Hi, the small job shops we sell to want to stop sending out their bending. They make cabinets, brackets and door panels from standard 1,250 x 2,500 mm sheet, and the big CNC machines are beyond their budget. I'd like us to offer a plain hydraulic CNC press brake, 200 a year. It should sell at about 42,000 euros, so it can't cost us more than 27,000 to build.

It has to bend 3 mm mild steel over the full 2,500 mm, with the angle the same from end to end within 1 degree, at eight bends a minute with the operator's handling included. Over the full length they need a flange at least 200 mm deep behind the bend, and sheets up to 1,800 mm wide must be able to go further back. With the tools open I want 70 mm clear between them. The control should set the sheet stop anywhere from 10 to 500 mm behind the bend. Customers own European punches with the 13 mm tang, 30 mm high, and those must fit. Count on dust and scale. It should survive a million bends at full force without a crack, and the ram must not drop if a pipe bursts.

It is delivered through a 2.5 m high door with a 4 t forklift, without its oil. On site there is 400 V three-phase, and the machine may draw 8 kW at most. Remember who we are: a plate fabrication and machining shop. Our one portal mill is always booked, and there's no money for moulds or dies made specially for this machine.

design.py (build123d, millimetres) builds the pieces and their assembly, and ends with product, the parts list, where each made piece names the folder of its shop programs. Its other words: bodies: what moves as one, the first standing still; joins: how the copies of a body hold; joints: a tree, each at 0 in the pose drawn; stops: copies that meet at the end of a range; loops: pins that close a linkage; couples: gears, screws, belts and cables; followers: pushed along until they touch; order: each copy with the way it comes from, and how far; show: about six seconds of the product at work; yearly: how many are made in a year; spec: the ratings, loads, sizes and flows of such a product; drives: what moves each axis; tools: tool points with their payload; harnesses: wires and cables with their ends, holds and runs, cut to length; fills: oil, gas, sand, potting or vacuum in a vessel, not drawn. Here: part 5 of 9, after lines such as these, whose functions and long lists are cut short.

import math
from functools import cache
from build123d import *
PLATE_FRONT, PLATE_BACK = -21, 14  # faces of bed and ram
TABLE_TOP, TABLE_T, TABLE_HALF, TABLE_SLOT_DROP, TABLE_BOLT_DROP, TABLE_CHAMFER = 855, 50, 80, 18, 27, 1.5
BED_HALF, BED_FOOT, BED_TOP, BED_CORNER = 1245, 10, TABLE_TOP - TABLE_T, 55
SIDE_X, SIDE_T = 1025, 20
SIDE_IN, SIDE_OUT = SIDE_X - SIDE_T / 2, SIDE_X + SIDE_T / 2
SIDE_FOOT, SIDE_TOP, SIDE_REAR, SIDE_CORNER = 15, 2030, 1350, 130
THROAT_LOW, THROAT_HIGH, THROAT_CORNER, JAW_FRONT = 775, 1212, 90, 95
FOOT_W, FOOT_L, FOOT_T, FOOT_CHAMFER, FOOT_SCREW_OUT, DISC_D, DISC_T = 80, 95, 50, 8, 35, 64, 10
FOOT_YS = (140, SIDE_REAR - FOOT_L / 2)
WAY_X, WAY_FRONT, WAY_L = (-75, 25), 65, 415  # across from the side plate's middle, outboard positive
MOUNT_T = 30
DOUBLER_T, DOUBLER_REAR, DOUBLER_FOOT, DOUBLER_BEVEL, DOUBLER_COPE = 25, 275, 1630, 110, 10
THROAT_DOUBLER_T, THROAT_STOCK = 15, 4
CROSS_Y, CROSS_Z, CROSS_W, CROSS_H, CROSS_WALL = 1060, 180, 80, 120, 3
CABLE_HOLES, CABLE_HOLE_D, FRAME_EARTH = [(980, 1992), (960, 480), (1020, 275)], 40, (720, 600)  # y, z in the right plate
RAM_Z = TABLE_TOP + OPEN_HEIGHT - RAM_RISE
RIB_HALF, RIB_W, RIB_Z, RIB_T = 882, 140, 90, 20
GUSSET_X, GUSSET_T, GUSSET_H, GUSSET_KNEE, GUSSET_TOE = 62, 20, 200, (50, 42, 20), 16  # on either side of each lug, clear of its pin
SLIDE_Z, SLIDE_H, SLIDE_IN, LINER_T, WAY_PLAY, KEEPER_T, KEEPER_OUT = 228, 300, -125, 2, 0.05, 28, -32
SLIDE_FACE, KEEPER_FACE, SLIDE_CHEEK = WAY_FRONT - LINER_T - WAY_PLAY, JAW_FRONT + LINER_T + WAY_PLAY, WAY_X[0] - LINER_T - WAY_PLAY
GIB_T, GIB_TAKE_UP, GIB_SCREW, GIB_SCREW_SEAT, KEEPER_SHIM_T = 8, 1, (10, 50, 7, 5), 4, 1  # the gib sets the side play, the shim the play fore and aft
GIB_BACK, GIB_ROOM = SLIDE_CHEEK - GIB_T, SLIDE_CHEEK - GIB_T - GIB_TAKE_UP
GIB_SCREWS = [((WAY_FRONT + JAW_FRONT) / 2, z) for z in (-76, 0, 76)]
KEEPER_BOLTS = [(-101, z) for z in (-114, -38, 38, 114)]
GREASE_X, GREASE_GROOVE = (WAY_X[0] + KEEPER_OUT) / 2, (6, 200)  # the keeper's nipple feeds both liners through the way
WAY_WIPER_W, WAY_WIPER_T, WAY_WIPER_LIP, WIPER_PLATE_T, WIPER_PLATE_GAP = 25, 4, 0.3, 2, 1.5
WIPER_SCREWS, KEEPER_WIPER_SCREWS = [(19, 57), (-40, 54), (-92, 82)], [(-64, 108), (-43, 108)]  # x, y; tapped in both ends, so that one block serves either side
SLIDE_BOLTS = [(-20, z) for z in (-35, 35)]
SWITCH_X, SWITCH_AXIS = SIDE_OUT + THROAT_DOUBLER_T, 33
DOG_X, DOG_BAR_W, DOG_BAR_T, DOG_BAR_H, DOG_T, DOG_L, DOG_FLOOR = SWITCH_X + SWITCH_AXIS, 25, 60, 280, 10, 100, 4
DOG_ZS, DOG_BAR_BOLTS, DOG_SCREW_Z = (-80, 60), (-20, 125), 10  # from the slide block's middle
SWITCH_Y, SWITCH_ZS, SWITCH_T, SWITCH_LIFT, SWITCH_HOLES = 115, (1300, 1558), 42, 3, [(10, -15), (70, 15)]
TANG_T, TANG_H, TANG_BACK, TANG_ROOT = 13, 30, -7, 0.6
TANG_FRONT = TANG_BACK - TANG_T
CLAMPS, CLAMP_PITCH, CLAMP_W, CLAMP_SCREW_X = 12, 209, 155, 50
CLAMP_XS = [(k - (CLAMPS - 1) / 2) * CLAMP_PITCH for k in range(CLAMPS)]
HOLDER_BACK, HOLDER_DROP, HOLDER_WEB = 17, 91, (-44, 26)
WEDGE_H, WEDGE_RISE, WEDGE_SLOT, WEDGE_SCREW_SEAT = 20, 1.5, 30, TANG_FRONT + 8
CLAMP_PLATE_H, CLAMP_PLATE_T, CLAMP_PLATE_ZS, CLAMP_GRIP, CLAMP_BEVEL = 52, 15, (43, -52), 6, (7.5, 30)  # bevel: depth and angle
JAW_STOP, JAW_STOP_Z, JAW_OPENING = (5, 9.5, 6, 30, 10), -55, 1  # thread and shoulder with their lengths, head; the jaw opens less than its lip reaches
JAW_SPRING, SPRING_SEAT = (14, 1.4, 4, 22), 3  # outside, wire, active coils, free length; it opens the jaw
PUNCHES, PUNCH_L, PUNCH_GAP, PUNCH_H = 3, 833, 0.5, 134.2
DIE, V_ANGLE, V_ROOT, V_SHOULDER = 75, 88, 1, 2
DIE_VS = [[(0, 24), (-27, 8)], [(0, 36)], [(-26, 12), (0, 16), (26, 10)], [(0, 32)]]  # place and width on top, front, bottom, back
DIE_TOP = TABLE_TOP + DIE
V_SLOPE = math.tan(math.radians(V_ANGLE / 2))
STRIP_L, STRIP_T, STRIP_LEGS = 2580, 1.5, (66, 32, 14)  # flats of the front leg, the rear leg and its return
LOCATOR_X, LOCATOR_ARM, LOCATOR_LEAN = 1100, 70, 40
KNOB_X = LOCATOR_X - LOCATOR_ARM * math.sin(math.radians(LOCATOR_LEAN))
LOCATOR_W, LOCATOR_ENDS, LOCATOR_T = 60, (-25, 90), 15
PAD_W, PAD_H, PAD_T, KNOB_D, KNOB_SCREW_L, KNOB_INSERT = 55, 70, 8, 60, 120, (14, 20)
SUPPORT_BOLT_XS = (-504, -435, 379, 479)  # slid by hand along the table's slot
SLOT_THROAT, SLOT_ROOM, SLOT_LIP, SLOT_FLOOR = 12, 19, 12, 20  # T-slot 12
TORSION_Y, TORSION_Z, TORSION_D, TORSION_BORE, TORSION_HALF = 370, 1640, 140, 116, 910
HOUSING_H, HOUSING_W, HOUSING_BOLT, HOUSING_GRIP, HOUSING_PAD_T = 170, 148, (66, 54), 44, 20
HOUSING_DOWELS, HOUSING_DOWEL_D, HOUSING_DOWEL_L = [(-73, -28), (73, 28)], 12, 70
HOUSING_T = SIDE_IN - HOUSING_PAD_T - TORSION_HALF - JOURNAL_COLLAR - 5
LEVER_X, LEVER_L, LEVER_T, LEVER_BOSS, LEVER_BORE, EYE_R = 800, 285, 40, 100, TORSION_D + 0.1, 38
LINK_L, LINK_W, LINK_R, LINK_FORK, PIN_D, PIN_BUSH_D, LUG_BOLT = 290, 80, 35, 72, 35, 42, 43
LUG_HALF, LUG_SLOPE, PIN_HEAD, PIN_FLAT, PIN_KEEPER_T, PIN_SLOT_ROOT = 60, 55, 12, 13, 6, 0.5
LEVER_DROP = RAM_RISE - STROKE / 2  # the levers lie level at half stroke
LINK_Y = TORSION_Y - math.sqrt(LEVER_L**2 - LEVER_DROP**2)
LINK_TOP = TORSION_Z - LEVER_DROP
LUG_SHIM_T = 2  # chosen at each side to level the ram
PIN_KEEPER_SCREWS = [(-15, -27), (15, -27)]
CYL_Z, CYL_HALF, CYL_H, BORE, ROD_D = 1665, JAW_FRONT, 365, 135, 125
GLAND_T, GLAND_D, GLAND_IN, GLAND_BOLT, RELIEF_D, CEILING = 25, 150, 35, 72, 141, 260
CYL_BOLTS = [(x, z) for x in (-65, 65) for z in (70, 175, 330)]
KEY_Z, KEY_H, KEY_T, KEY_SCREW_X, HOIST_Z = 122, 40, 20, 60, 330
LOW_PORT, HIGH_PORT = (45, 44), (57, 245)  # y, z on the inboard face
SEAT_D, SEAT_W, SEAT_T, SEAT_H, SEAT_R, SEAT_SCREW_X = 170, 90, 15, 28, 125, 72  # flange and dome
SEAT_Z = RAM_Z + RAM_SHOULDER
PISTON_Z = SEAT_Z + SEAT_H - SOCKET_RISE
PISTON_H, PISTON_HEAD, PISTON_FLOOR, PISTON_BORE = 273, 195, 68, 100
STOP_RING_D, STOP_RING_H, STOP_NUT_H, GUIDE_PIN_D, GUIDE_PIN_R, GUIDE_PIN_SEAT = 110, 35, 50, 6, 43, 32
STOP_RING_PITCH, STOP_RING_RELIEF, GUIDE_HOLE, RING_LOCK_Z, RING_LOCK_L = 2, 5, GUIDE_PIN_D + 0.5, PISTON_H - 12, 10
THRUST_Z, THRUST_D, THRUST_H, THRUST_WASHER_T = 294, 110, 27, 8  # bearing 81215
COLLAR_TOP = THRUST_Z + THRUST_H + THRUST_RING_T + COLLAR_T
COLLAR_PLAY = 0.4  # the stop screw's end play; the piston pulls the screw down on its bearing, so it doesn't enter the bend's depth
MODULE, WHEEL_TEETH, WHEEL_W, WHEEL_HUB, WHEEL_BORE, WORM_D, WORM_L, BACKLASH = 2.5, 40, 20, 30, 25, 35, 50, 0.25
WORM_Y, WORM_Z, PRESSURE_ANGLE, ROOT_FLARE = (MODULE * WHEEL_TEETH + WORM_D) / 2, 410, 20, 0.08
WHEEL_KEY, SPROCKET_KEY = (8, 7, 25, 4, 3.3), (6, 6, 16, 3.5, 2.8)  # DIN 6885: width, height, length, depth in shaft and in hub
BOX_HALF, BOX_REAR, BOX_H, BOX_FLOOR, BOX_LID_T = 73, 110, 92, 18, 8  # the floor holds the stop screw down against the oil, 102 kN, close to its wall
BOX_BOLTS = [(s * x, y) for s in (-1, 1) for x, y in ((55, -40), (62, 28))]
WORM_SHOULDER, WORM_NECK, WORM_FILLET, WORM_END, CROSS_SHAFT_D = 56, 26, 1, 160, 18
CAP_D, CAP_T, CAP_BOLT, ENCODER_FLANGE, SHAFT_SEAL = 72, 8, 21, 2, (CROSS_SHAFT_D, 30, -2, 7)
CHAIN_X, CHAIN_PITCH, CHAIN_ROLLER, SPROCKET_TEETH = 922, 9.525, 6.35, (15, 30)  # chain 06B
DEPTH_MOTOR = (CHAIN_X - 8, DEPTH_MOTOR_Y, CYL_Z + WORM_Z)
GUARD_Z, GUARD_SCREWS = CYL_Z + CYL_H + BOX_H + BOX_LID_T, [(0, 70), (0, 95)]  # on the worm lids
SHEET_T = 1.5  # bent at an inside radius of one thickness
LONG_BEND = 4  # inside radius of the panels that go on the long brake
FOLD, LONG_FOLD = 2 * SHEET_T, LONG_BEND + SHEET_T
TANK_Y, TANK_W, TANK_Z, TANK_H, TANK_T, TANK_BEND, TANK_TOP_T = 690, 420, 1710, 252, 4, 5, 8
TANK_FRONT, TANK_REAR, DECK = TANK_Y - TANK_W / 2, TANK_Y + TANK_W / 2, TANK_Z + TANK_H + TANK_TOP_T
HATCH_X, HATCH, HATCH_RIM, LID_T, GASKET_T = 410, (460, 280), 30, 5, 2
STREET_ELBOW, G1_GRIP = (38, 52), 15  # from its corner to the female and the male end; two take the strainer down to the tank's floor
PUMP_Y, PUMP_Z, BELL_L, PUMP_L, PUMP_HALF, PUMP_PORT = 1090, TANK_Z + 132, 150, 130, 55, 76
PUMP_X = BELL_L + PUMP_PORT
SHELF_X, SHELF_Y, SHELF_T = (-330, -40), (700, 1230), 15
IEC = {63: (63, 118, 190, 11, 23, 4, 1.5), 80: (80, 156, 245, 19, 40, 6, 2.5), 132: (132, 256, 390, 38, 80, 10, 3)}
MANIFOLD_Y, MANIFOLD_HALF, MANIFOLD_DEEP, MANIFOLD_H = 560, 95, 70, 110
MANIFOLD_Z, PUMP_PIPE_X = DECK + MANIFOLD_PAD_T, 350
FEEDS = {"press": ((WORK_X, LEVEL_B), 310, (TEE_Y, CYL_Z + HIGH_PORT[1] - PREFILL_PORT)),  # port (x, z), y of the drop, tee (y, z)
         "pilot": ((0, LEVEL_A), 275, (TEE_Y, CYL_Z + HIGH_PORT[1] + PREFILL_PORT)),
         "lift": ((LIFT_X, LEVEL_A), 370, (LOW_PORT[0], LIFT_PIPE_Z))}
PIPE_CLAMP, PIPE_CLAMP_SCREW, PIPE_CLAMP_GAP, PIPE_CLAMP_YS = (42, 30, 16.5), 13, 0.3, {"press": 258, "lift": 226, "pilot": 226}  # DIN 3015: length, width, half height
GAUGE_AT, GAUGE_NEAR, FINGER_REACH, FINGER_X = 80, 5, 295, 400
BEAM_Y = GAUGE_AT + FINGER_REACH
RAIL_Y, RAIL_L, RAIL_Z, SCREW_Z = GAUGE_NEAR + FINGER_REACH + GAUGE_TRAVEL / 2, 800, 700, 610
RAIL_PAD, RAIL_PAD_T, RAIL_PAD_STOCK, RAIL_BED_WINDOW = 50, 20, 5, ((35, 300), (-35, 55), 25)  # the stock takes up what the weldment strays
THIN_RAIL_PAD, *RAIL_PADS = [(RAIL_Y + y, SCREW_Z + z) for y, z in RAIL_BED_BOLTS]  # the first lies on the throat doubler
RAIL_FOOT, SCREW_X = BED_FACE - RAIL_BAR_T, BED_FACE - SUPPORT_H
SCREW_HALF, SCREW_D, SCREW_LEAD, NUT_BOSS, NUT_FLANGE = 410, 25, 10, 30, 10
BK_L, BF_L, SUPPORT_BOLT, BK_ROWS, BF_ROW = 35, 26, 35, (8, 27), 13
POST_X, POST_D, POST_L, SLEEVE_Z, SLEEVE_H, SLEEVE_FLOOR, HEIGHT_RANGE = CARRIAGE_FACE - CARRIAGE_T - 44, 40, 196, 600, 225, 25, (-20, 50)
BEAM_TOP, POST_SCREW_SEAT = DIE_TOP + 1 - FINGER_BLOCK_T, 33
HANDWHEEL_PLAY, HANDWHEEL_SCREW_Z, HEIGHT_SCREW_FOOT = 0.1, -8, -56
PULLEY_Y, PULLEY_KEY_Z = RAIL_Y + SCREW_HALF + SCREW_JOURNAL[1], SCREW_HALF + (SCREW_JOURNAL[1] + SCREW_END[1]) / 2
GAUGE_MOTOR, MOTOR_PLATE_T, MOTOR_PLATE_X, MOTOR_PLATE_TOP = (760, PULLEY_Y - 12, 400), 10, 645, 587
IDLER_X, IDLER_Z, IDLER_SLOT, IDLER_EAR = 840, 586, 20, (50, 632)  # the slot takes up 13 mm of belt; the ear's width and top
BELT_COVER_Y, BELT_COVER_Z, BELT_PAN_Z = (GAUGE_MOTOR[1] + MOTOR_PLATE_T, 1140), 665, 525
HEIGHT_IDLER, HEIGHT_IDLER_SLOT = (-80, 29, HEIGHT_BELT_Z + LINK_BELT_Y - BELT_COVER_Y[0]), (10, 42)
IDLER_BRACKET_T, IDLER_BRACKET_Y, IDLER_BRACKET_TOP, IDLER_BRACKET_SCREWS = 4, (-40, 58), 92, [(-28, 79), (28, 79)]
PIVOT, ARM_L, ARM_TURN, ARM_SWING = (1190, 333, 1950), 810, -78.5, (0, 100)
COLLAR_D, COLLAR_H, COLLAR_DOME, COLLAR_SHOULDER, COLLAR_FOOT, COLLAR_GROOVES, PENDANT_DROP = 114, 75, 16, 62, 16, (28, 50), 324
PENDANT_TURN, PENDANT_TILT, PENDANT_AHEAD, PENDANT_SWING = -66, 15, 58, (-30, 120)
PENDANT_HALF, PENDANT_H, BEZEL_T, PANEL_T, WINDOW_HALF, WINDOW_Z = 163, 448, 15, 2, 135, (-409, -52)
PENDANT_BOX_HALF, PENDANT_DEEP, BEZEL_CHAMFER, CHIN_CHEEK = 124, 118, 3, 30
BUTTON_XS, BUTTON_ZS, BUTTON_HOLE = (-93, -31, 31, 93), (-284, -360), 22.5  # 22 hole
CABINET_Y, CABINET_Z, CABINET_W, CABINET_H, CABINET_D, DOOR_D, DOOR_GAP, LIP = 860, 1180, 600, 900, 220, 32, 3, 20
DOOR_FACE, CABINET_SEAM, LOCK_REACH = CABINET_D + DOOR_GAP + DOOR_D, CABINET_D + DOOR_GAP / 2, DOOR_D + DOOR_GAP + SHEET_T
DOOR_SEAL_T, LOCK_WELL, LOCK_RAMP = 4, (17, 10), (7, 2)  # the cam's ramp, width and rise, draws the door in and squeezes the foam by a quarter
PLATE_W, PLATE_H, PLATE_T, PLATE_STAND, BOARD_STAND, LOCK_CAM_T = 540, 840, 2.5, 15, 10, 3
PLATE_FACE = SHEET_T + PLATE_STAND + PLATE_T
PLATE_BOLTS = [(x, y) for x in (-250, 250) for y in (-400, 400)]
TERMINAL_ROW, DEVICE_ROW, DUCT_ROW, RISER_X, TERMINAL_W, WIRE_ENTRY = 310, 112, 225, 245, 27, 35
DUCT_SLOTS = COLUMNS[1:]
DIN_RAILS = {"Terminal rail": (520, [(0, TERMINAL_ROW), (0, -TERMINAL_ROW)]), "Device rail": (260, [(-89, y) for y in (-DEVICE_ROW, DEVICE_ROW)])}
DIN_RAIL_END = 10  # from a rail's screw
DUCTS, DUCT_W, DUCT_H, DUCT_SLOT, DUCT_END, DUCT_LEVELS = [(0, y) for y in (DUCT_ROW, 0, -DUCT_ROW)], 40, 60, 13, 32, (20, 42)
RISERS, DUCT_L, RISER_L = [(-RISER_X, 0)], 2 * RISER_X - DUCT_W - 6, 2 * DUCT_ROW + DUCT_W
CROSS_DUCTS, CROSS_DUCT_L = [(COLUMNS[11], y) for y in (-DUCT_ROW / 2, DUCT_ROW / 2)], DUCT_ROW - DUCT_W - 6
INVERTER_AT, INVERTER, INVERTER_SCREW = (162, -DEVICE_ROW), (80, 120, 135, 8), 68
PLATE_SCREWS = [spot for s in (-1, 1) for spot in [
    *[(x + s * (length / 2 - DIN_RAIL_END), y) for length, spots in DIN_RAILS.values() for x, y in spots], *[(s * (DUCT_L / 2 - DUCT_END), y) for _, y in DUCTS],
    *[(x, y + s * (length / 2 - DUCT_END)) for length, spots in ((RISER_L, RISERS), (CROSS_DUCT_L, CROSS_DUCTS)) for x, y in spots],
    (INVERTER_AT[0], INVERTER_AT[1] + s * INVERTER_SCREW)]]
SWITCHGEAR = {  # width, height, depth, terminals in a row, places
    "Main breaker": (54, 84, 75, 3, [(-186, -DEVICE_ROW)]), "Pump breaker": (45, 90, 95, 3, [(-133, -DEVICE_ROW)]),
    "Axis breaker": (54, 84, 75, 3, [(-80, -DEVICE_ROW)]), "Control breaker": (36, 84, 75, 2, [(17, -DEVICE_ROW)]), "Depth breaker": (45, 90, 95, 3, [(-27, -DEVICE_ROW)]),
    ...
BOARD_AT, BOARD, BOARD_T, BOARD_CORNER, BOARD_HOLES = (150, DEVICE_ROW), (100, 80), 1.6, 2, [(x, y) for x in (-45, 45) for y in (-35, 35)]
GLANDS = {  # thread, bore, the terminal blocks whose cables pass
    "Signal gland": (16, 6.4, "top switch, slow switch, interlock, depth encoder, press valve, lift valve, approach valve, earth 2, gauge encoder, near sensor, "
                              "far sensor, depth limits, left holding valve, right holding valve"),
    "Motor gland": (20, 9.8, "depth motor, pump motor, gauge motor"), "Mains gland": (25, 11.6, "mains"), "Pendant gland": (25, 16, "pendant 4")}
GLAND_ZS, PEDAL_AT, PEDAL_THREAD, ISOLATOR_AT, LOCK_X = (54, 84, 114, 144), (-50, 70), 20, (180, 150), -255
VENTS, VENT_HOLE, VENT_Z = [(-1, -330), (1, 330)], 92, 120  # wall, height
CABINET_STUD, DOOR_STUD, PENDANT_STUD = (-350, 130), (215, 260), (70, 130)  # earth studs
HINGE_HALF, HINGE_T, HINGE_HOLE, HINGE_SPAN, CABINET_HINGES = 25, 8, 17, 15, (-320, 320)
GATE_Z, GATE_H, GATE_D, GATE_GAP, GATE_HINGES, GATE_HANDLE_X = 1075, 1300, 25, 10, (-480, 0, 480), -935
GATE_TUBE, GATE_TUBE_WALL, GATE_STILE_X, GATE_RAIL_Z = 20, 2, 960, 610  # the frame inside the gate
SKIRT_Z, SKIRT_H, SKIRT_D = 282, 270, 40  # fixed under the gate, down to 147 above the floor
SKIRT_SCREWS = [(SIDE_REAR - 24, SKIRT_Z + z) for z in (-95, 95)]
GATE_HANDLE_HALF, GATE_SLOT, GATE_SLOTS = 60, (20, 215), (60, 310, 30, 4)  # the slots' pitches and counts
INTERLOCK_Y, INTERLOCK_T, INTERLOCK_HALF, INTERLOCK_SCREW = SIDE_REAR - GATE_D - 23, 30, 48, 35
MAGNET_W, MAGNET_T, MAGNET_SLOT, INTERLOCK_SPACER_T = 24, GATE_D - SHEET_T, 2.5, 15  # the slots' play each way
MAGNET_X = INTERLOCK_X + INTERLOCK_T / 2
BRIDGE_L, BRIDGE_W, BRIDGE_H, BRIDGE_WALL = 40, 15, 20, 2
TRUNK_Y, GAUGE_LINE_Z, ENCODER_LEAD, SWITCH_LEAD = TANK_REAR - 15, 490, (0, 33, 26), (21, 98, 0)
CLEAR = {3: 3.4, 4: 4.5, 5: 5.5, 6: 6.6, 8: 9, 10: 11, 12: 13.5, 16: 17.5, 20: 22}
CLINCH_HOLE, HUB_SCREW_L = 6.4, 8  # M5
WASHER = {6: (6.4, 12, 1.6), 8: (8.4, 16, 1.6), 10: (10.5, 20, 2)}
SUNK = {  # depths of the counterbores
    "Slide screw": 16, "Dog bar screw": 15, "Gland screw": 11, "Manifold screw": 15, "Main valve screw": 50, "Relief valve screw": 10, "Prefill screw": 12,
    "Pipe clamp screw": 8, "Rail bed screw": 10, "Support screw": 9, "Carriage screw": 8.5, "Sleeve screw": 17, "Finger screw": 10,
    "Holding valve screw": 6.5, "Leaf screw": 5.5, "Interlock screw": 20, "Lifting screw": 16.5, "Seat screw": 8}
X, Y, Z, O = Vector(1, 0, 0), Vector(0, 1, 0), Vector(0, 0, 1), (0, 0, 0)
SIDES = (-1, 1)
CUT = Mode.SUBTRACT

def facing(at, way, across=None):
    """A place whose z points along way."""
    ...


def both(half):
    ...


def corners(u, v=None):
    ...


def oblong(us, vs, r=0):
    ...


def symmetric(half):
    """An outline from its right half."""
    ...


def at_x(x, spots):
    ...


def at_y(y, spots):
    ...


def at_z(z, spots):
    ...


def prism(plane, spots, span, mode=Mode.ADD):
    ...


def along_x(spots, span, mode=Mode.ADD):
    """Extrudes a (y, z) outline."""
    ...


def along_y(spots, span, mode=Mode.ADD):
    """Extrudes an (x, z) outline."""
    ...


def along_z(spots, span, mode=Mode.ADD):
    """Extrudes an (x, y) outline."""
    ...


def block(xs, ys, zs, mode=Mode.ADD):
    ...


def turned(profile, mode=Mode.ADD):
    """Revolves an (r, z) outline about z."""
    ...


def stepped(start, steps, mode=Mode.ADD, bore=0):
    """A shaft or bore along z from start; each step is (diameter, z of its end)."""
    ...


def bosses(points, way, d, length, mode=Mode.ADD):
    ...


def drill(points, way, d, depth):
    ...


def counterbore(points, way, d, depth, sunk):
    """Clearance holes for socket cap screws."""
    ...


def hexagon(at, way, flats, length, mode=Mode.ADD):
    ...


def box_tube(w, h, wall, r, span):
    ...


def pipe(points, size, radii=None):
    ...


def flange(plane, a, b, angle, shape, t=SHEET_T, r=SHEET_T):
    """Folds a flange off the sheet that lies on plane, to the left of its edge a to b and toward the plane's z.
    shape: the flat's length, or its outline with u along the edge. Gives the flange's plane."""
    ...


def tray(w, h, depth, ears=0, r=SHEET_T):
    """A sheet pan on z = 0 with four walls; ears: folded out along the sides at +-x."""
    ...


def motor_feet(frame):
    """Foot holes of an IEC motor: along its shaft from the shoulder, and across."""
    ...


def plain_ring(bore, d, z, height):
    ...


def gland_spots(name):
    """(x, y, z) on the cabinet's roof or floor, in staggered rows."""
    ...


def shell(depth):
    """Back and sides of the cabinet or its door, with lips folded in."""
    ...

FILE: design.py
def shell_end(depth, side):
    """The sheet that is welded into a shell's upper or lower end."""
    end, half, lip = Plane((0, side * CABINET_H / 2, 0), x_dir=X * side, z_dir=Y * -side), CABINET_W / 2 - SHEET_T, CABINET_W / 2 - LIP - 0.2
    prism(end, symmetric([(half, SHEET_T, FOLD), (half, depth - FOLD), (lip + 2, depth - FOLD), (lip + 2, depth - FOLD - 2, 1), (lip, depth - FOLD - 2, 1),
                          (lip, depth - FOLD)]), (0, SHEET_T))
    flange(end, (-lip, depth - FOLD), (lip, depth - FOLD), 90, LIP - FOLD)


def gland_plate(side):
    """Origin as for the cabinet."""
    holes = [(spot, thread) for name, (thread, *_) in GLANDS.items() for spot in gland_spots(name)] + [(at_y(-CABINET_H / 2, [PEDAL_AT])[0], PEDAL_THREAD)]
    with BuildPart() as part:
        shell_end(CABINET_D, side)
        for spot, thread in holes:
            if spot[1] * side > 0:
                drill([spot], Y * -side, thread + 0.5, SHEET_T)
    return part.part


def make_cabinet_roof():
    return gland_plate(1)


def make_cabinet_floor():
    return gland_plate(-1)


def make_cabinet():
    """Origin in the middle of its back; +z points to the door, +y up, +x to the hinges."""
    with BuildPart() as part:
        shell(CABINET_D)
        drill(at_z(0, PLATE_BOLTS), Z, CLEAR[8], SHEET_T)
        drill(at_x(-CABINET_W / 2, [ISOLATOR_AT]), X, BUTTON_HOLE, SHEET_T)
        drill(at_x(CABINET_W / 2, [CABINET_STUD]), -X, 6, SHEET_T)
        for s, y in VENTS:
            block(sorted((s * CABINET_W / 2, s * (CABINET_W / 2 - SHEET_T))), *[(c - VENT_HOLE / 2, c + VENT_HOLE / 2) for c in (y, VENT_Z)], CUT)
        drill([(CABINET_W / 2, y + dy, CABINET_SEAM - HINGE_HOLE) for y in CABINET_HINGES for dy in both(HINGE_SPAN)], -X, CLINCH_HOLE, SHEET_T)
    return part.part


def make_filter_vent():
    """Origin on the wall; two barbs catch behind it."""
    half = VENT_HOLE / 2
    with BuildPart() as part:
        along_z(oblong(both(half + 12), both(half + 12), 5), (0, 8))
        along_x(symmetric([(half - 1, -14), (half + 0.6, -SHEET_T), (half, -SHEET_T), (half, 0)]), both(half - 0.1))
        with GridLocations(1, 9, 1, 9):
            Box(VENT_HOLE - 10, 4, 30, mode=CUT)
    return part.part


def make_cabinet_door():
    """Origin in the middle of its face; +z points into the cabinet, +x to the hinges."""
    with BuildPart() as part:
        shell(DOOR_D)
        drill([(LOCK_X, 0, 0)], Z, BUTTON_HOLE, SHEET_T)
        drill(at_z(0, [DOOR_STUD]), Z, 6, SHEET_T)
        drill([(CABINET_W / 2, y + dy, DOOR_FACE - CABINET_SEAM - HINGE_HOLE) for y in CABINET_HINGES for dy in both(HINGE_SPAN)], -X, CLINCH_HOLE, SHEET_T)
    return part.part


def make_door_end():
    with BuildPart() as part:
        shell_end(DOOR_D, 1)
    return part.part


def make_door_seal():
    with BuildPart() as part:
        block(both(CABINET_W / 2 - 5), both(CABINET_H / 2 - 5), (0, DOOR_SEAL_T))
        block(both(CABINET_W / 2 - LIP + 1), both(CABINET_H / 2 - LIP + 1), (0, DOOR_SEAL_T), CUT)
    return part.part


def make_lock_barrel():
    """Origin on the door's face."""
    with BuildPart() as part:
        stepped(-30, [(22, 0), (28, 5)], bore=12.1)
        drill([(0, 0, 5)], -Z, *LOCK_WELL)
    return part.part


def make_lock_spindle():
    """Double-bit insert with a 3 mm pin, DIN 43668; it lies sunk in the barrel, where only its key turns it."""
    with BuildPart() as part:
        stepped(-LOCK_REACH, [(16, -30.1), (12, 5.1 - LOCK_WELL[1]), (LOCK_WELL[0] - 0.4, -3), (3, 4)])
        block(both(1), both(6), (-3, 1))
        drill([(0, 0, -LOCK_REACH)], Z, 6, 12)
    return part.part


def make_lock_cam():
    with BuildPart() as part:
        along_z(oblong((-38, 10), both(10), 6), (-LOCK_CAM_T, 0))
        for s in SIDES:
            along_x([(s * (10 - LOCK_RAMP[0]), 0), (s * 10, 0), (s * 10, -LOCK_RAMP[1])], (-38, -12), CUT)
        along_y([(LOCK_RAMP[0] - 38, 0), (-38, 0), (-38, -LOCK_RAMP[1])], both(10), CUT)
        drill([O], -Z, CLEAR[6], LOCK_CAM_T)
    return part.part


def hinge_leaf(side, spans):
    """Origin on the pin, which lies along y; the leaf is screwed down on z = -HINGE_T."""
    block(sorted((side * (HINGE_T + 0.2), side * HINGE_HALF)), both(HINGE_HALF), (-HINGE_T, 0))
    for a, b in spans:
        bosses([(0, a, 0)], Y, 2 * HINGE_T - 2, b - a)
        block(sorted((side * 3, side * HINGE_HALF)), (a, b), (-HINGE_T, 0))
    counterbore([(side * HINGE_HOLE, y, 0) for y in both(HINGE_SPAN)], -Z, 5, HINGE_T, SUNK["Leaf screw"])


def make_fixed_leaf():
    with BuildPart() as part:
        hinge_leaf(1, [(-HINGE_HALF, -10.1), (10.1, HINGE_HALF)])
        bosses([(0, -HINGE_HALF, 0)], Y, 6, 2 * HINGE_HALF)
    return part.part


def make_moving_leaf():
    with BuildPart() as part:
        hinge_leaf(-1, [both(10)])
        drill([(0, -10, 0)], Y, 6.1, 20)
    return part.part


def make_mounting_plate():
    with BuildPart() as part:
        along_z(oblong(both(PLATE_W / 2), both(PLATE_H / 2), 5), (-PLATE_T, 0))
        drill(at_z(0, PLATE_BOLTS), -Z, CLEAR[8], PLATE_T)
        drill(at_z(0, PLATE_SCREWS), -Z, 4, PLATE_T)
        drill([(BOARD_AT[0] + x, BOARD_AT[1] + y, 0) for x, y in BOARD_HOLES], -Z, 4.2, PLATE_T)
    return part.part


def make_plate_spacer():
    return plain_ring(CLEAR[8], 18, 0, PLATE_STAND)


def make_din_rail(name):
    """DIN rail 35 x 7.5."""
    length = DIN_RAILS[name][0]
    with BuildPart() as part:
        along_x(symmetric([(13.5, 0), (13.5, 6.5), (17.5, 6.5), (17.5, 7.5), (12.5, 7.5), (12.5, 1)]), both(length / 2))
        drill([(x, 0, 0) for x in both(length / 2 - DIN_RAIL_END)], Z, CLEAR[4], 1)
    return part.part


def wire_duct(length, slots=()):
    """Its cover snaps over a bead on each wall. slots: a width, and its places."""
    half = DUCT_W / 2
    with BuildPart() as part:
        along_x(symmetric([(half, 0), (half, DUCT_H - 3), (half + 0.6, DUCT_H - 3), (half, DUCT_H)]), both(length / 2))
        block(both(length / 2), both(half - 1.5), (1, DUCT_H), CUT)
        for width, places in slots:
            with Locations(*[(x, 0, DUCT_H / 2 + 6) for x in places]):
                Box(width, 2 * DUCT_W, DUCT_H, mode=CUT)
        drill([(x, 0, 0) for x in both(length / 2 - DUCT_END)], Z, CLEAR[4], 1)
    return part.part


def make_wire_duct():
    """Its walls are cut back where the cross ducts join it."""
    return wire_duct(DUCT_L, [(DUCT_SLOT, DUCT_SLOTS), (TERMINAL_W, [CROSS_DUCTS[0][0]])])


def make_riser_duct():
    """Its walls are broken out where the other ducts join it."""
    return wire_duct(RISER_L, [(DUCT_W - 6, [y for _, y in DUCTS])])


def make_cross_duct():
    return wire_duct(CROSS_DUCT_L)


def make_duct_cover(length):
    half = DUCT_W / 2
    with BuildPart() as part:
        along_x(symmetric([(half + 0.7, 0), (half + 0.7, -3.05), (half + 0.1, -3.05), (half + 0.7, -5), (half + 2, -5), (half + 2, 1.5)]), both(length / 2))
    return part.part


def make_rail_device(name):
    """Switchgear that hooks behind a DIN rail, with a row of screw terminals above and below."""
    w, h, d, ways = SWITCHGEAR[name][:4]
    with BuildPart() as part:
        along_x(symmetric([(h / 2, 4), (h / 2, 0.7 * d), (22, 0.7 * d), (22, d)]), both(w / 2))
        along_x(symmetric([(17.5, 4), (16.9, 6.45), (17.5, 6.45), (17.5, 7.5)]), both(w / 2), CUT)
        xs = [(k - (ways - 1) / 2) * w / ways for k in range(ways)]
        drill([(x, y, 0.7 * d) for x in xs for y in both(h / 2 - 5)], -Z, 4, 5)
        if name.endswith("breaker"):
            along_x([(-6, d), (8, d), (12, d + 9, 1.5), (6, d + 11, 1.5)], both(w / 2 - 5))  # toggle
        if name.endswith("contactor"):
            block(both(8), both(5), (d - 3, d), CUT)  # the armature's window
        if name.startswith("Fuse"):
            for x in xs[1:]:
                along_x(oblong(both(19), (d - 2, d + 12), 2), (x - 3.5, x + 3.5))  # hinged carriers, beside the feed terminal
    return part.part


def make_inverter():
    w, h, d, _ = INVERTER
    with BuildPart() as part:
        block(both(w / 2), both(INVERTER_SCREW + 8), (0, 1))
        along_x([(-h / 2, 1), (h / 2, 1), (h / 2, d, 6), (20 - h / 2, d), (-h / 2, d - 20)], both(w / 2))
        block(both(26), (0, 48), (d, d + 4))
        drill([(0, y, 0) for y in both(INVERTER_SCREW)], Z, CLEAR[4], 1)
    return part.part


def make_relay_board():
    with BuildPart() as part:
        along_z(oblong(both(BOARD[0] / 2), both(BOARD[1] / 2), BOARD_CORNER), (0, BOARD_T))
        drill(at_z(0, BOARD_HOLES), Z, 3.2, BOARD_T)
    return part.part


def make_cable_gland(name):
    thread, bore, _ = GLANDS[name]
    with BuildPart() as part:
        turned([(0, -10), (thread / 2, -10), (thread / 2, 0), (thread / 2 + 1, 5), (thread / 2 + 1, 26, 5), (0, 26)])
        hexagon(O, Z, thread + 4, 5)
        hexagon((0, 0, 11), Z, thread + 4, 9)
        stepped(-10, [(thread - 4, 10), (bore, 26)], CUT)
    return part.part


def make_gland_nut(thread):
    with BuildPart() as part:
        hexagon(O, Z, thread + 6, 5)
        drill([O], Z, thread, 5)
    return part.part


def make_pedal_socket():
    with BuildPart() as part:
        stepped(-16, [(PEDAL_THREAD, 0), (27, 3), (20, 14)])
        drill([(0, 0, 14)], -Z, 16, 10)
    return part.part


def make_isolator():
    """Origin on the wall's outside; the contact block lies within."""
    with BuildPart() as part:
        along_z(oblong(both(24), both(27), 4), (-62, -SHEET_T))
        stepped(-SHEET_T, [(22, 10)])
    return part.part


def make_isolator_handle():
    with BuildPart() as part:
        turned([(0, 0), (28, 0), (26, 18), (0, 18)])
        along_z(oblong(both(33), both(33), 5), (0, 5))
        along_z(oblong(both(6), both(28), 4), (18, 36))
        drill([O], Z, 22, 12)
    return part.part


def make_tie_bridge():
    """A slice of box tube; the cables lie along its top, and the tie passes through it."""
    with BuildPart() as part:
        for inset, mode in ((0, Mode.ADD), (BRIDGE_WALL, CUT)):
            along_y(oblong(both(BRIDGE_L / 2 - inset), (inset, BRIDGE_H - inset), 2 * BRIDGE_WALL - inset), both(BRIDGE_W / 2), mode)
    return part.part


def make_rear_gate():
    """Origin in the middle of its outer face; +z points into the machine, +x to the hinges."""
    with BuildPart() as part:
        tray(2 * (SIDE_IN - GATE_GAP), GATE_H, GATE_D, r=LONG_BEND)
        with GridLocations(*GATE_SLOTS):
            Box(*GATE_SLOT, 2 * SHEET_T, mode=CUT)
        drill([(SIDE_IN - GATE_GAP / 2 - HINGE_HOLE, y + dy, 0) for y in GATE_HINGES for dy in both(HINGE_SPAN)], Z, CLINCH_HOLE, SHEET_T)
        drill([(GATE_HANDLE_X, y, 0) for y in both(GATE_HANDLE_HALF)], Z, CLEAR[6], SHEET_T)
        for y in both(INTERLOCK_SCREW):
            along_z(oblong([MAGNET_X + x for x in both(CLEAR[5] / 2 + MAGNET_SLOT)], [y + v for v in both(CLEAR[5] / 2)], CLEAR[5] / 2), (0, SHEET_T), CUT)
    return part.part


def gate_tube(half):
    with BuildPart() as part:
        box_tube(GATE_TUBE, GATE_TUBE, GATE_TUBE_WALL, 1.5 * GATE_TUBE_WALL, both(half))
    return part.part


def make_gate_rail():
    return gate_tube(GATE_STILE_X + GATE_TUBE / 2)


def make_gate_stile():
    return gate_tube(GATE_RAIL_Z - GATE_TUBE / 2)


def make_rear_skirt():
    """Origin in the middle of its outer face; +z points into the machine."""
    with BuildPart() as part:
        tray(2 * SIDE_IN, SKIRT_H, SKIRT_D, r=LONG_BEND)
        drill([(-SIDE_IN, z - SKIRT_Z, SIDE_REAR - y) for y, z in SKIRT_SCREWS], X, CLEAR[6], 2 * SIDE_IN)
    return part.part


def make_gate_handle():
    with BuildPart() as part:
        pipe(at_x(0, symmetric([(GATE_HANDLE_HALF, 0), (GATE_HANDLE_HALF, 42)])), (12, 0, 18))
        drill([(0, y, 0) for y in both(GATE_HANDLE_HALF)], Z, 6, 17)
    return part.part


def make_gate_magnet():
    """Coded counterpart of the interlock. Origin on the gate's inner face."""
    with BuildPart() as part:
        along_z(oblong(both(MAGNET_W / 2), both(INTERLOCK_HALF), 3), (0, MAGNET_T))
        drill([(0, y, 0) for y in both(INTERLOCK_SCREW)], Z, 5, MAGNET_T)
    return part.part


def make_interlock_spacer():
    """Brings the switch into line with its magnet, and keeps it off the steel."""
    with BuildPart() as part:
        block((0, INTERLOCK_SPACER_T), both(20), both(INTERLOCK_HALF))
        drill([(0, 0, z) for z in both(INTERLOCK_SCREW)], X, CLEAR[5], INTERLOCK_SPACER_T)
    return part.part


def make_gate_interlock():
    """Origin on its spacer; its magnet looks to +y."""
    with BuildPart() as part:
        along_x(oblong(both(20), both(INTERLOCK_HALF), 3), (0, INTERLOCK_T))
        counterbore([(INTERLOCK_T, 0, z) for z in both(INTERLOCK_SCREW)], -X, 5, INTERLOCK_T, SUNK["Interlock screw"])
    return part.part


# ======== Places of all copies; where there are two sets, the left one comes first

def on(bases, points=(O,), way=Z, across=None):
    """Places at points of each base, with z along way."""
    return [base * facing(p, way, across or (X if way == Z else None)) for base in bases for p in points]


def shifted(bases, z):
    return on(bases, [(0, 0, z)])


def inboard(x, spots, across=None):
    """Places at +-x with z toward the machine's middle and, unless across is given, y to the rear."""
    return [facing((s * x, y, z), X * -s, across or Z * s) for s in SIDES for y, z in spots]


def paired(x, y, z, turn=O):
    """A place at +x, and one at -x that is turned."""
    return [Location((-x, y, z), turn), Location((x, y, z))]


FLOOR = [Location()]
RAM = [Pos(0, 0, RAM_Z)]
HALF_TURN, TURNED_OVER = (0, 0, 180), (0, 180, 0)
SLIDES, SLIDE_TOP = paired(SIDE_X, 0, RAM_Z + SLIDE_Z, TURNED_OVER), RAM_Z + SLIDE_Z + SLIDE_H / 2
DOG_BAR = [Pos(DOG_X, PLATE_BACK, RAM_Z + SLIDE_Z)]
FEET = [place for y in FOOT_YS for place in paired(SIDE_OUT + FOOT_SCREW_OUT, y, 0, HALF_TURN)]
HOLDERS = [Pos(x, 0, RAM_Z) for x in CLAMP_XS]
LOCATORS = [Location((s * LOCATOR_X, y, TABLE_TOP - drop), (0, -s * LOCATOR_LEAN, 0))
            for y, drop in ((-TABLE_HALF - LOCATOR_T, TABLE_SLOT_DROP), (TABLE_HALF, TABLE_BOLT_DROP)) for s in SIDES]
DIE_SCREWS = [facing((x, s * (DIE / 2 + PAD_T), TABLE_TOP - drop + LOCATOR_ARM * math.cos(math.radians(LOCATOR_LEAN))), Y * s)
              for s, drop in zip(SIDES, (TABLE_SLOT_DROP, TABLE_BOLT_DROP)) for x in both(KNOB_X)]
TABLE_BOLTS = on(FLOOR, [(x, SLOT_LIP - TABLE_HALF, TABLE_TOP - TABLE_SLOT_DROP) for x in (-LOCATOR_X, *SUPPORT_BOLT_XS, LOCATOR_X)], -Y, X)
TABLE_WASHERS = [place * Pos(0, 0, SLOT_LIP + (LOCATOR_T if k in (0, 5) else 0)) for k, place in enumerate(TABLE_BOLTS)]
STRIP_Z = DIE_TOP - DIE_VS[0][0][1] / 2 / V_SLOPE + 2 * STRIP_T / math.sin(math.radians(V_ANGLE / 2))
HOUSINGS = inboard(SIDE_IN - HOUSING_PAD_T, [(TORSION_Y, TORSION_Z)])
LINKS = [facing((s * LEVER_X, LINK_Y, LINK_TOP - LINK_L / 2), X * -s, Y * -s) for s in SIDES]
PINS = [link * Location(O, turn) * Pos(0, LINK_L / 2, LINK_W / 2) for link in LINKS for turn in (0, 180)]
CYLINDERS, PISTONS = paired(SIDE_X, 0, CYL_Z), paired(SIDE_X, 0, PISTON_Z)
SEATS = paired(SIDE_X, 0, SEAT_Z)
WORMS = inboard(SIDE_X, [(WORM_Y, CYL_Z + WORM_Z)], -Y)
WORM_ENDS = [worm * Location(O, turn) for worm in WORMS for turn in (TURNED_OVER, O)]
MUFFS = [Location((s * (SIDE_X - WORM_END), WORM_Y, CYL_Z + WORM_Z), (turn, 0, 0)) for s in SIDES for turn in (0, 180)]
DEPTH_DRIVE = [facing(DEPTH_MOTOR, X, Y)]
DEPTH_MOTOR_SEATS = on(DEPTH_DRIVE, [(u, -IEC[63][0] - SHELF_T, w) for w, u in motor_feet(63)], -Y)
MOTOR_SHELF, WORM_LIDS = [Pos(Vector(DEPTH_MOTOR) - Z * IEC[63][0])], paired(SIDE_X, 0, GUARD_Z)
SPROCKETS = shifted(DEPTH_DRIVE, CHAIN_X - DEPTH_MOTOR[0]) + on(WORMS[1:], [(0, 0, SIDE_X - CHAIN_X)], Z, -Y)
MANIFOLD = [Pos(0, MANIFOLD_Y, MANIFOLD_Z)]
HATCHWAY = [Pos(HATCH_X, TANK_Y, DECK)]
PUMP_DRIVE = [facing((0, PUMP_Y, PUMP_Z), X, Y)]
INTAKE = [facing((PUMP_X, TANK_REAR - TANK_T - 3, PUMP_Z), -Y, -Z)]  # two elbows and the strainer, each on the male end of the one before
for _ in range(2):
    INTAKE += on(INTAKE[-1:], [(STREET_ELBOW[1] - G1_GRIP, 0, STREET_ELBOW[0])], X, Z)
PREFILLS = inboard(SIDE_X - CYL_HALF, [(HIGH_PORT[0], CYL_Z + HIGH_PORT[1])])
HOLDING_VALVES = inboard(SIDE_X - CYL_HALF, [(LOW_PORT[0], CYL_Z + LOW_PORT[1])])
PIPE_BRACKET = [Pos(-PIPE_CLAMP[2], 0, 0)]
CLAMP_HALVES = {line: [facing((0, y, FEEDS[line][2][1]), X * s, Z) for s in SIDES] for line, y in PIPE_CLAMP_YS.items()}
RAILS = inboard(RAIL_FOOT, [(RAIL_Y, RAIL_Z)])
BALL_SCREWS = [facing((s * SCREW_X, RAIL_Y, SCREW_Z), Y, X * -s) for s in SIDES]
FLOATING = [facing((s * SCREW_X, RAIL_Y - SCREW_HALF, SCREW_Z), -Y, X * -s) for s in SIDES]
CARRIAGES, SLEEVES = paired(SCREW_X, BEAM_Y, SCREW_Z, HALF_TURN), paired(POST_X, BEAM_Y, SLEEVE_Z, HALF_TURN)
GAUGE_DRIVE = [facing(GAUGE_MOTOR, Y, Z)]
IDLERS = [facing((IDLER_X, BELT_COVER_Y[0], IDLER_Z), Y, X)] + on(SLEEVES[1:], [HEIGHT_IDLER], -Z, X)
IDLER_SEATS = [idler * facing((0, 0, -t), -Z) for idler, t in zip(IDLERS, (MOTOR_PLATE_T, IDLER_BRACKET_T))]
HEIGHT_PULLEYS = on(SLEEVES, [(0, 0, -HANDWHEEL_PLAY)], -Z, X)
PULLEYS = on(BALL_SCREWS, [(0, 0, PULLEY_Y - RAIL_Y)], Z, -Y) + shifted(GAUGE_DRIVE, PULLEY_Y - GAUGE_MOTOR[1])
FINGERS = paired(FINGER_X, BEAM_Y, BEAM_TOP)
ENCODERS = [facing((-SIDE_X - BOX_HALF - CAP_T, WORM_Y, CYL_Z + WORM_Z), -X, Z)] + shifted(FLOATING[1:], BF_L)
DEPTH_LIMIT = [facing((SIDE_X + BOX_HALF + CAP_T, WORM_Y, CYL_Z + WORM_Z), X, Z)]
ARM = [Location(PIVOT, ARM_TURN)]
ELBOW = on(ARM, [(ARM_L, 0, 0)])
COLLAR = [ELBOW[0] * Location((0, 0, -PENDANT_DROP), PENDANT_TURN - ARM_TURN)]
PENDANT = [COLLAR[0] * Location(O, (-PENDANT_TILT, 0, 0)) * Pos(0, -PENDANT_AHEAD, 0)]
CABINET = [facing((SIDE_OUT, CABINET_Y, CABINET_Z), X, Y)]
PLATE = shifted(CABINET, PLATE_FACE)
LOCK = on(CABINET, [(LOCK_X, 0, DOOR_FACE)])
GLAND_HOLES = {name: [CABINET[0] * facing(spot, Y * spot[1]) for spot in gland_spots(name)] for name in GLANDS}
PEDAL = on(CABINET, at_y(-CABINET_H / 2, [PEDAL_AT]), -Y, X)
DOOR, PENDANT_BOX = on(CABINET, [(0, 0, DOOR_FACE)], -Z, X), on(PENDANT, [(0, PENDANT_DEEP, -PENDANT_H / 2)], -Y, X)
EARTH_STUDS = on(CABINET, at_x(CABINET_W / 2, [CABINET_STUD]), -X, Z) + on(DOOR, at_z(0, [DOOR_STUD])) + on(PENDANT_BOX, at_z(0, [PENDANT_STUD]))
EARTH_POINT = on(FLOOR, at_x(SIDE_OUT, [FRAME_EARTH]), X, Y)
TIES = {  # the piece that its bridge is welded to, the bridge's place, the bundle's diameter
    **{f"trunk {k + 1}": ("Tank top", facing((x, TRUNK_Y, DECK), Z, -X), d) for k, (x, d) in enumerate([(820, 24), (480, 21), (140, 21), (-200, 13), (-520, 13), (-840, 13)])},
    **{name: ("Tank top", facing((x, y, DECK), Z, -Y), d)
       for name, x, y, d in [("valves", 0, 800, 14), ("depth 1", 730, 740, 14), ("depth 2", 730, 530, 14), ("encoder 1", -950, 740, 12), ("encoder 2", -950, 530, 12)]},
    **{name: ("Left side plate", facing((-SIDE_IN, y, z), X, way), 6)
       for name, y, z, way in [("encoder 3", 360, 2000, -Y), ("left holding 1", 400, 1850, -Y - Z), ("gate 1", 1000, 1830, -Z), ("gate 2", 1150, 1560, Y - Z), ("gate 3", 1290, 1290, -Z)]},
    **{f"gauge {k + 1}": ("Right side plate", facing((SIDE_IN, y, GAUGE_LINE_Z), -X, -Y), 9) for k, y in enumerate((790, 430))},
    "tank front": ("Tank trough", facing((800, TANK_FRONT, 1895), -Y, X - Z), 6),
    "right holding 1": ("Right side plate", facing((SIDE_IN, 400, 1850), -X, -Y - Z), 6),
    **{f"{hand} holding 2": (f"Mount doubler-{n}", facing((s * (SIDE_IN - DOUBLER_T), 245, 1750), X * -s, -Y), 6)
       for s, n, hand in [(-1, 1, "left"), (1, 2, "right")]},
    **{name: ("Right side plate", facing((SIDE_OUT, y, z), X, way), d) for name, y, z, way, d in [
        ("switches 1", 540, 1720, -Y, 10), ("switches 2", 320, 1650, -Z, 8), ("switches 3", 320, 1400, -Z, 5), ("gauge feed", 1036, 520, -Z, 8.5),
        ("arm feed", 560, 1775, -Y, 15), ("riser", CABLE_HOLES[0][0], 1820, Z, 20),
        ("limits 1", 300, 1735, -Y, 6), ("limits 2", 165, 1810, Z, 6), ("limits 3", 165, 1990, Z, 6)]},
    "pendant": ("Pendant box", PENDANT_BOX[0] * facing((0, 90, SHEET_T), Z, -Y), 15)}
ISOLATOR = on(CABINET, at_x(-CABINET_W / 2, [ISOLATOR_AT]), -X, Z)
GATE = [facing((0, SIDE_REAR, GATE_Z), -Y, X)]
HINGES = (on(CABINET, [(CABINET_W / 2 + HINGE_T, y, CABINET_SEAM) for y in CABINET_HINGES], X, -Z)
          + on(FLOOR, [(SIDE_IN - GATE_GAP / 2, SIDE_REAR + HINGE_T, GATE_Z + z) for z in GATE_HINGES], Y, X))

AT = {
    # Frame
    "Left side plate": [Pos(-SIDE_X, 0, 0)],
    "Right side plate": [Pos(SIDE_X, 0, 0)],
    "Bed": [Pos(0, 0, BED_FOOT)],
    "Table": [Pos(0, 0, TABLE_TOP)],
    "Cross tube": [facing((0, CROSS_Y, CROSS_Z), X, Y)],
    "Foot": shifted(FEET, SIDE_FOOT),
    "Floor disc": FEET,
    "Levelling screw": shifted(FEET, DISC_T + 140),
    "Way": paired(SIDE_X, 0, THROAT_HIGH + WAY_L / 2, TURNED_OVER),
    "Cylinder mount": paired(SIDE_X, JAW_FRONT, CYL_Z),
    "Mount doubler": paired(SIDE_IN - DOUBLER_T / 2, 0, 0),
    "Inner throat doubler": paired(SIDE_IN - THROAT_DOUBLER_T / 2, 0, 0),
    "Left throat doubler": [Pos(-SIDE_OUT - THROAT_DOUBLER_T / 2, 0, 0)],

    "Right throat doubler": [Pos(SIDE_OUT + THROAT_DOUBLER_T / 2, 0, 0)],
    "Rail pad": inboard(SIDE_IN - RAIL_PAD_T, RAIL_PADS),
    "Thin rail pad": inboard(SIDE_IN - RAIL_PAD_T, [THIN_RAIL_PAD]),
    "Grease elbow": [facing((s * SIDE_OUT, TORSION_Y, TORSION_Z), X * s, -Z) for s in SIDES],
    "Cable bush": on(FLOOR, at_x(SIDE_OUT, CABLE_HOLES), X, Y),
    # Ram and guides
    "Ram": RAM,
    "Ram rib": shifted(RAM, RIB_Z),
    "Rib gusset": on(RAM, [(x + dx, 0, RIB_Z + RIB_T) for x, dx in corners(LEVER_X, GUSSET_X)]),
    "Slide block": SLIDES,
    "Slide screw": on(SLIDES, at_y(SLIDE_FACE - SUNK["Slide screw"], SLIDE_BOLTS), Y),
    "Front liner": on(SLIDES, [(0, SLIDE_FACE, 0)]),
    "Side liner": on(SLIDES, [(SLIDE_CHEEK, 0, 0)]),
    "Gib": on(SLIDES, [(GIB_BACK, 0, 0)]),
    "Gib screw": on(SLIDES, at_x(GIB_BACK + GIB_SCREW_SEAT, GIB_SCREWS), -X),
    "Gib nut": on(SLIDES, at_x(SLIDE_IN, GIB_SCREWS), -X),
    "Keeper shim": on(SLIDES, [(0, KEEPER_FACE, 0)]),
    "Keeper": on(SLIDES, [(0, KEEPER_FACE, 0)]),
    "Keeper liner": on(SLIDES, [(0, KEEPER_FACE, 0)]),
    "Keeper screw": on(SLIDES, at_y(KEEPER_FACE + KEEPER_T, KEEPER_BOLTS), Y),
    "Keeper nipple": on(SLIDES, [(GREASE_X, KEEPER_FACE + KEEPER_T, 0)], Y),
    **{name: paired(SIDE_X, 0, SLIDE_TOP + WAY_WIPER_T / 2, TURNED_OVER) for name in ("Way wiper", "Keeper wiper")},
    **{name: paired(SIDE_X, 0, SLIDE_TOP + WAY_WIPER_T + WIPER_PLATE_T / 2, TURNED_OVER) for name in ("Wiper plate", "Keeper wiper plate")},
    **{name: [Pos(s * (SIDE_X + x), y, SLIDE_TOP + WAY_WIPER_T + WIPER_PLATE_T) for s in SIDES for x, y in spots]
       for name, spots in (("Wiper screw", WIPER_SCREWS), ("Keeper wiper screw", KEEPER_WIPER_SCREWS))},
    "Dog bar": DOG_BAR,
    "Dog bar screw": on(DOG_BAR, [(0, DOG_BAR_T - SUNK["Dog bar screw"], z) for z in DOG_BAR_BOLTS], Y),
    "Dog": on(DOG_BAR, [(0, DOG_BAR_T, z) for z in DOG_ZS]),
    "Dog screw": on(DOG_BAR, [(0, DOG_BAR_T + DOG_FLOOR, z + dz) for z in DOG_ZS for dz in both(DOG_SCREW_Z)], Y),
    "Limit switch": [Pos(SWITCH_X, SWITCH_Y, z) for z in SWITCH_ZS],
    "Switch plunger": [Pos(DOG_X, PLATE_BACK + DOG_BAR_T + DOG_T - out, z) for z, out in zip(SWITCH_ZS, (0, SWITCH_LIFT))],
    "Switch screw": on(FLOOR, [(SWITCH_X + SWITCH_T, SWITCH_Y + y, z + dz) for z in SWITCH_ZS for y, dz in SWITCH_HOLES], X),
    # Tooling
    "Holder": HOLDERS,
    "Wedge": HOLDERS,
    "Wedge screw": on(HOLDERS, [(0, WEDGE_SCREW_SEAT, -WEDGE_H / 2)], -Y),
    "Clamp plate": on(HOLDERS, [(0, TANG_FRONT, CLAMP_PLATE_ZS[0])]),
    "Jaw plate": on(HOLDERS, [(0, TANG_FRONT, CLAMP_PLATE_ZS[1])]),
    "Holder screw": on(HOLDERS, [(x, TANG_FRONT - CLAMP_GRIP, CLAMP_PLATE_ZS[0]) for x in both(CLAMP_SCREW_X)], -Y),
    "Jaw screw": on(HOLDERS, [(x, TANG_FRONT - CLAMP_GRIP, CLAMP_PLATE_ZS[1]) for x in both(CLAMP_SCREW_X)], -Y),
    "Jaw spring": on(HOLDERS, [(x, TANG_BACK + SPRING_SEAT, CLAMP_PLATE_ZS[1]) for x in both(CLAMP_SCREW_X)], -Y),
    "Jaw stop": on(HOLDERS, [(0, TANG_FRONT, JAW_STOP_Z)], Y),
    "Punch": on(RAM, [((k - (PUNCHES - 1) / 2) * (PUNCH_L + PUNCH_GAP), 0, -HOLDER_DROP) for k in range(PUNCHES)]),
    "Die": [Pos(0, 0, TABLE_TOP + DIE / 2)],
    "Bent strip": [Pos(0, 0, STRIP_Z)],
    "Locator bracket": LOCATORS,
    "Locator bolt": on(LOCATORS[2:], [(0, LOCATOR_T, 0)], Y),
    "Die pad": [Pos(x, s * (DIE + PAD_T) / 2, TABLE_TOP) for s in SIDES for x in both(KNOB_X)],
    "Die screw": DIE_SCREWS,
    "Die knob": shifted(DIE_SCREWS, KNOB_SCREW_L),
    "Table bolt": TABLE_BOLTS,
    "Table washer": TABLE_WASHERS,
    "Table nut": shifted(TABLE_WASHERS, WASHER[10][2]),
    # Synchronizer
    "Torsion tube": [facing((0, TORSION_Y, TORSION_Z), X, -Z)],
    "Journal": [facing((s * TORSION_HALF, TORSION_Y, TORSION_Z), X * s) for s in SIDES],
    "Lever": [facing((x, TORSION_Y, TORSION_Z), X, (0, LINK_Y - TORSION_Y, -LEVER_DROP)) for x in both(LEVER_X)],
    "Housing pad": HOUSINGS,
    "Torsion housing": HOUSINGS,
    "Torsion bush": shifted(HOUSINGS, HOUSING_T),
    "Housing screw": on(HOUSINGS, at_z(HOUSING_GRIP, corners(*HOUSING_BOLT))),
    "Housing dowel": on(HOUSINGS, at_z(2 - HOUSING_PAD_T, HOUSING_DOWELS)),
    "Lug": paired(LEVER_X, LINK_Y, RAM_Z + RIB_Z + RIB_T + LUG_SHIM_T),
    "Lug shim": paired(LEVER_X, LINK_Y, RAM_Z + RIB_Z + RIB_T),
    "Lug bolt": on(RAM, [(x, LINK_Y + y, RIB_Z) for x, y in corners(LEVER_X, LUG_BOLT)], -Z),
    "Link": LINKS,
    "Link pin": PINS,
    "Pin bush": shifted(PINS, -LINK_W / 2),
    "Pin keeper": PINS,
    "Pin keeper bolt": on(PINS, at_z(PIN_KEEPER_T, PIN_KEEPER_SCREWS)),
    "Pin nipple": shifted(PINS, PIN_HEAD),
    # Cylinders
    "Left cylinder": CYLINDERS[:1],
    "Right cylinder": CYLINDERS[1:],
    "Cylinder key": on(CYLINDERS, [(0, CYL_HALF, KEY_Z)]),
    "Key screw": on(CYLINDERS, [(x, CYL_HALF, KEY_Z) for x in both(KEY_SCREW_X)], -Y),
    "Cylinder screw": on(CYLINDERS, at_y(CYL_HALF + MOUNT_T, CYL_BOLTS), Y),
    "Gland": CYLINDERS,
    "Gland screw": on(CYLINDERS, at_z(SUNK["Gland screw"] - GLAND_T, corners(GLAND_BOLT)), -Z),
    "Wiper": CYLINDERS,
    "Rod seal": CYLINDERS,
    "Rod band": CYLINDERS,
    "Gland seal": CYLINDERS,
    "Stem seal": CYLINDERS,
    "Piston": PISTONS,
    "Piston seal": PISTONS,
    "Piston band": PISTONS,
    "Guide pin": on(PISTONS, [(GUIDE_PIN_R, 0, PISTON_FLOOR - GUIDE_PIN_SEAT)]),
    "Stop ring": shifted(PISTONS, PISTON_H - STOP_RING_H),
    "Ring lock screw": on(PISTONS, [(0, STOP_RING_D / 2 + RING_LOCK_L, RING_LOCK_Z)], Y),
    "Stop nut": shifted(PISTONS, PISTON_H - STOP_RING_H - STOP_NUT_H),
    "Stop screw": CYLINDERS,
    "Thrust race": shifted(CYLINDERS, THRUST_Z),
    "Thrust shaft washer": shifted(CYLINDERS, THRUST_Z),
    "Thrust ring": shifted(CYLINDERS, THRUST_Z + THRUST_H),
    "Collar washer": shifted(CYLINDERS, COLLAR_TOP + COLLAR_PLAY),
    "Rod seat": SEATS,
    "Lifting screw": on(SEATS, [(0, 0, SUNK["Lifting screw"])], -Z),
    "Seat screw": on(SEATS, [(x, 0, SEAT_T - SUNK["Seat screw"]) for x in both(SEAT_SCREW_X)]),
    # Depth drive
    "Worm housing": shifted(CYLINDERS, CYL_H),
    "Worm lid": shifted(CYLINDERS, CYL_H + BOX_H),
    "Worm box screw": on(CYLINDERS, at_z(CYL_H + BOX_H + BOX_LID_T, BOX_BOLTS)),
    "Worm nipple": on(CYLINDERS, [(0, WORM_Y - WORM_D / 2, CYL_H + BOX_H + BOX_LID_T)]),
    "Worm": WORMS,
    "Worm wheel": shifted(CYLINDERS, WORM_Z),
    "Wheel key": on(CYLINDERS, [(WHEEL_BORE / 2 - WHEEL_KEY[3], 0, WORM_Z + (WHEEL_HUB - WHEEL_KEY[2]) / 2)]),
    "Wheel washer": shifted(CYLINDERS, WORM_Z + WHEEL_HUB / 2),
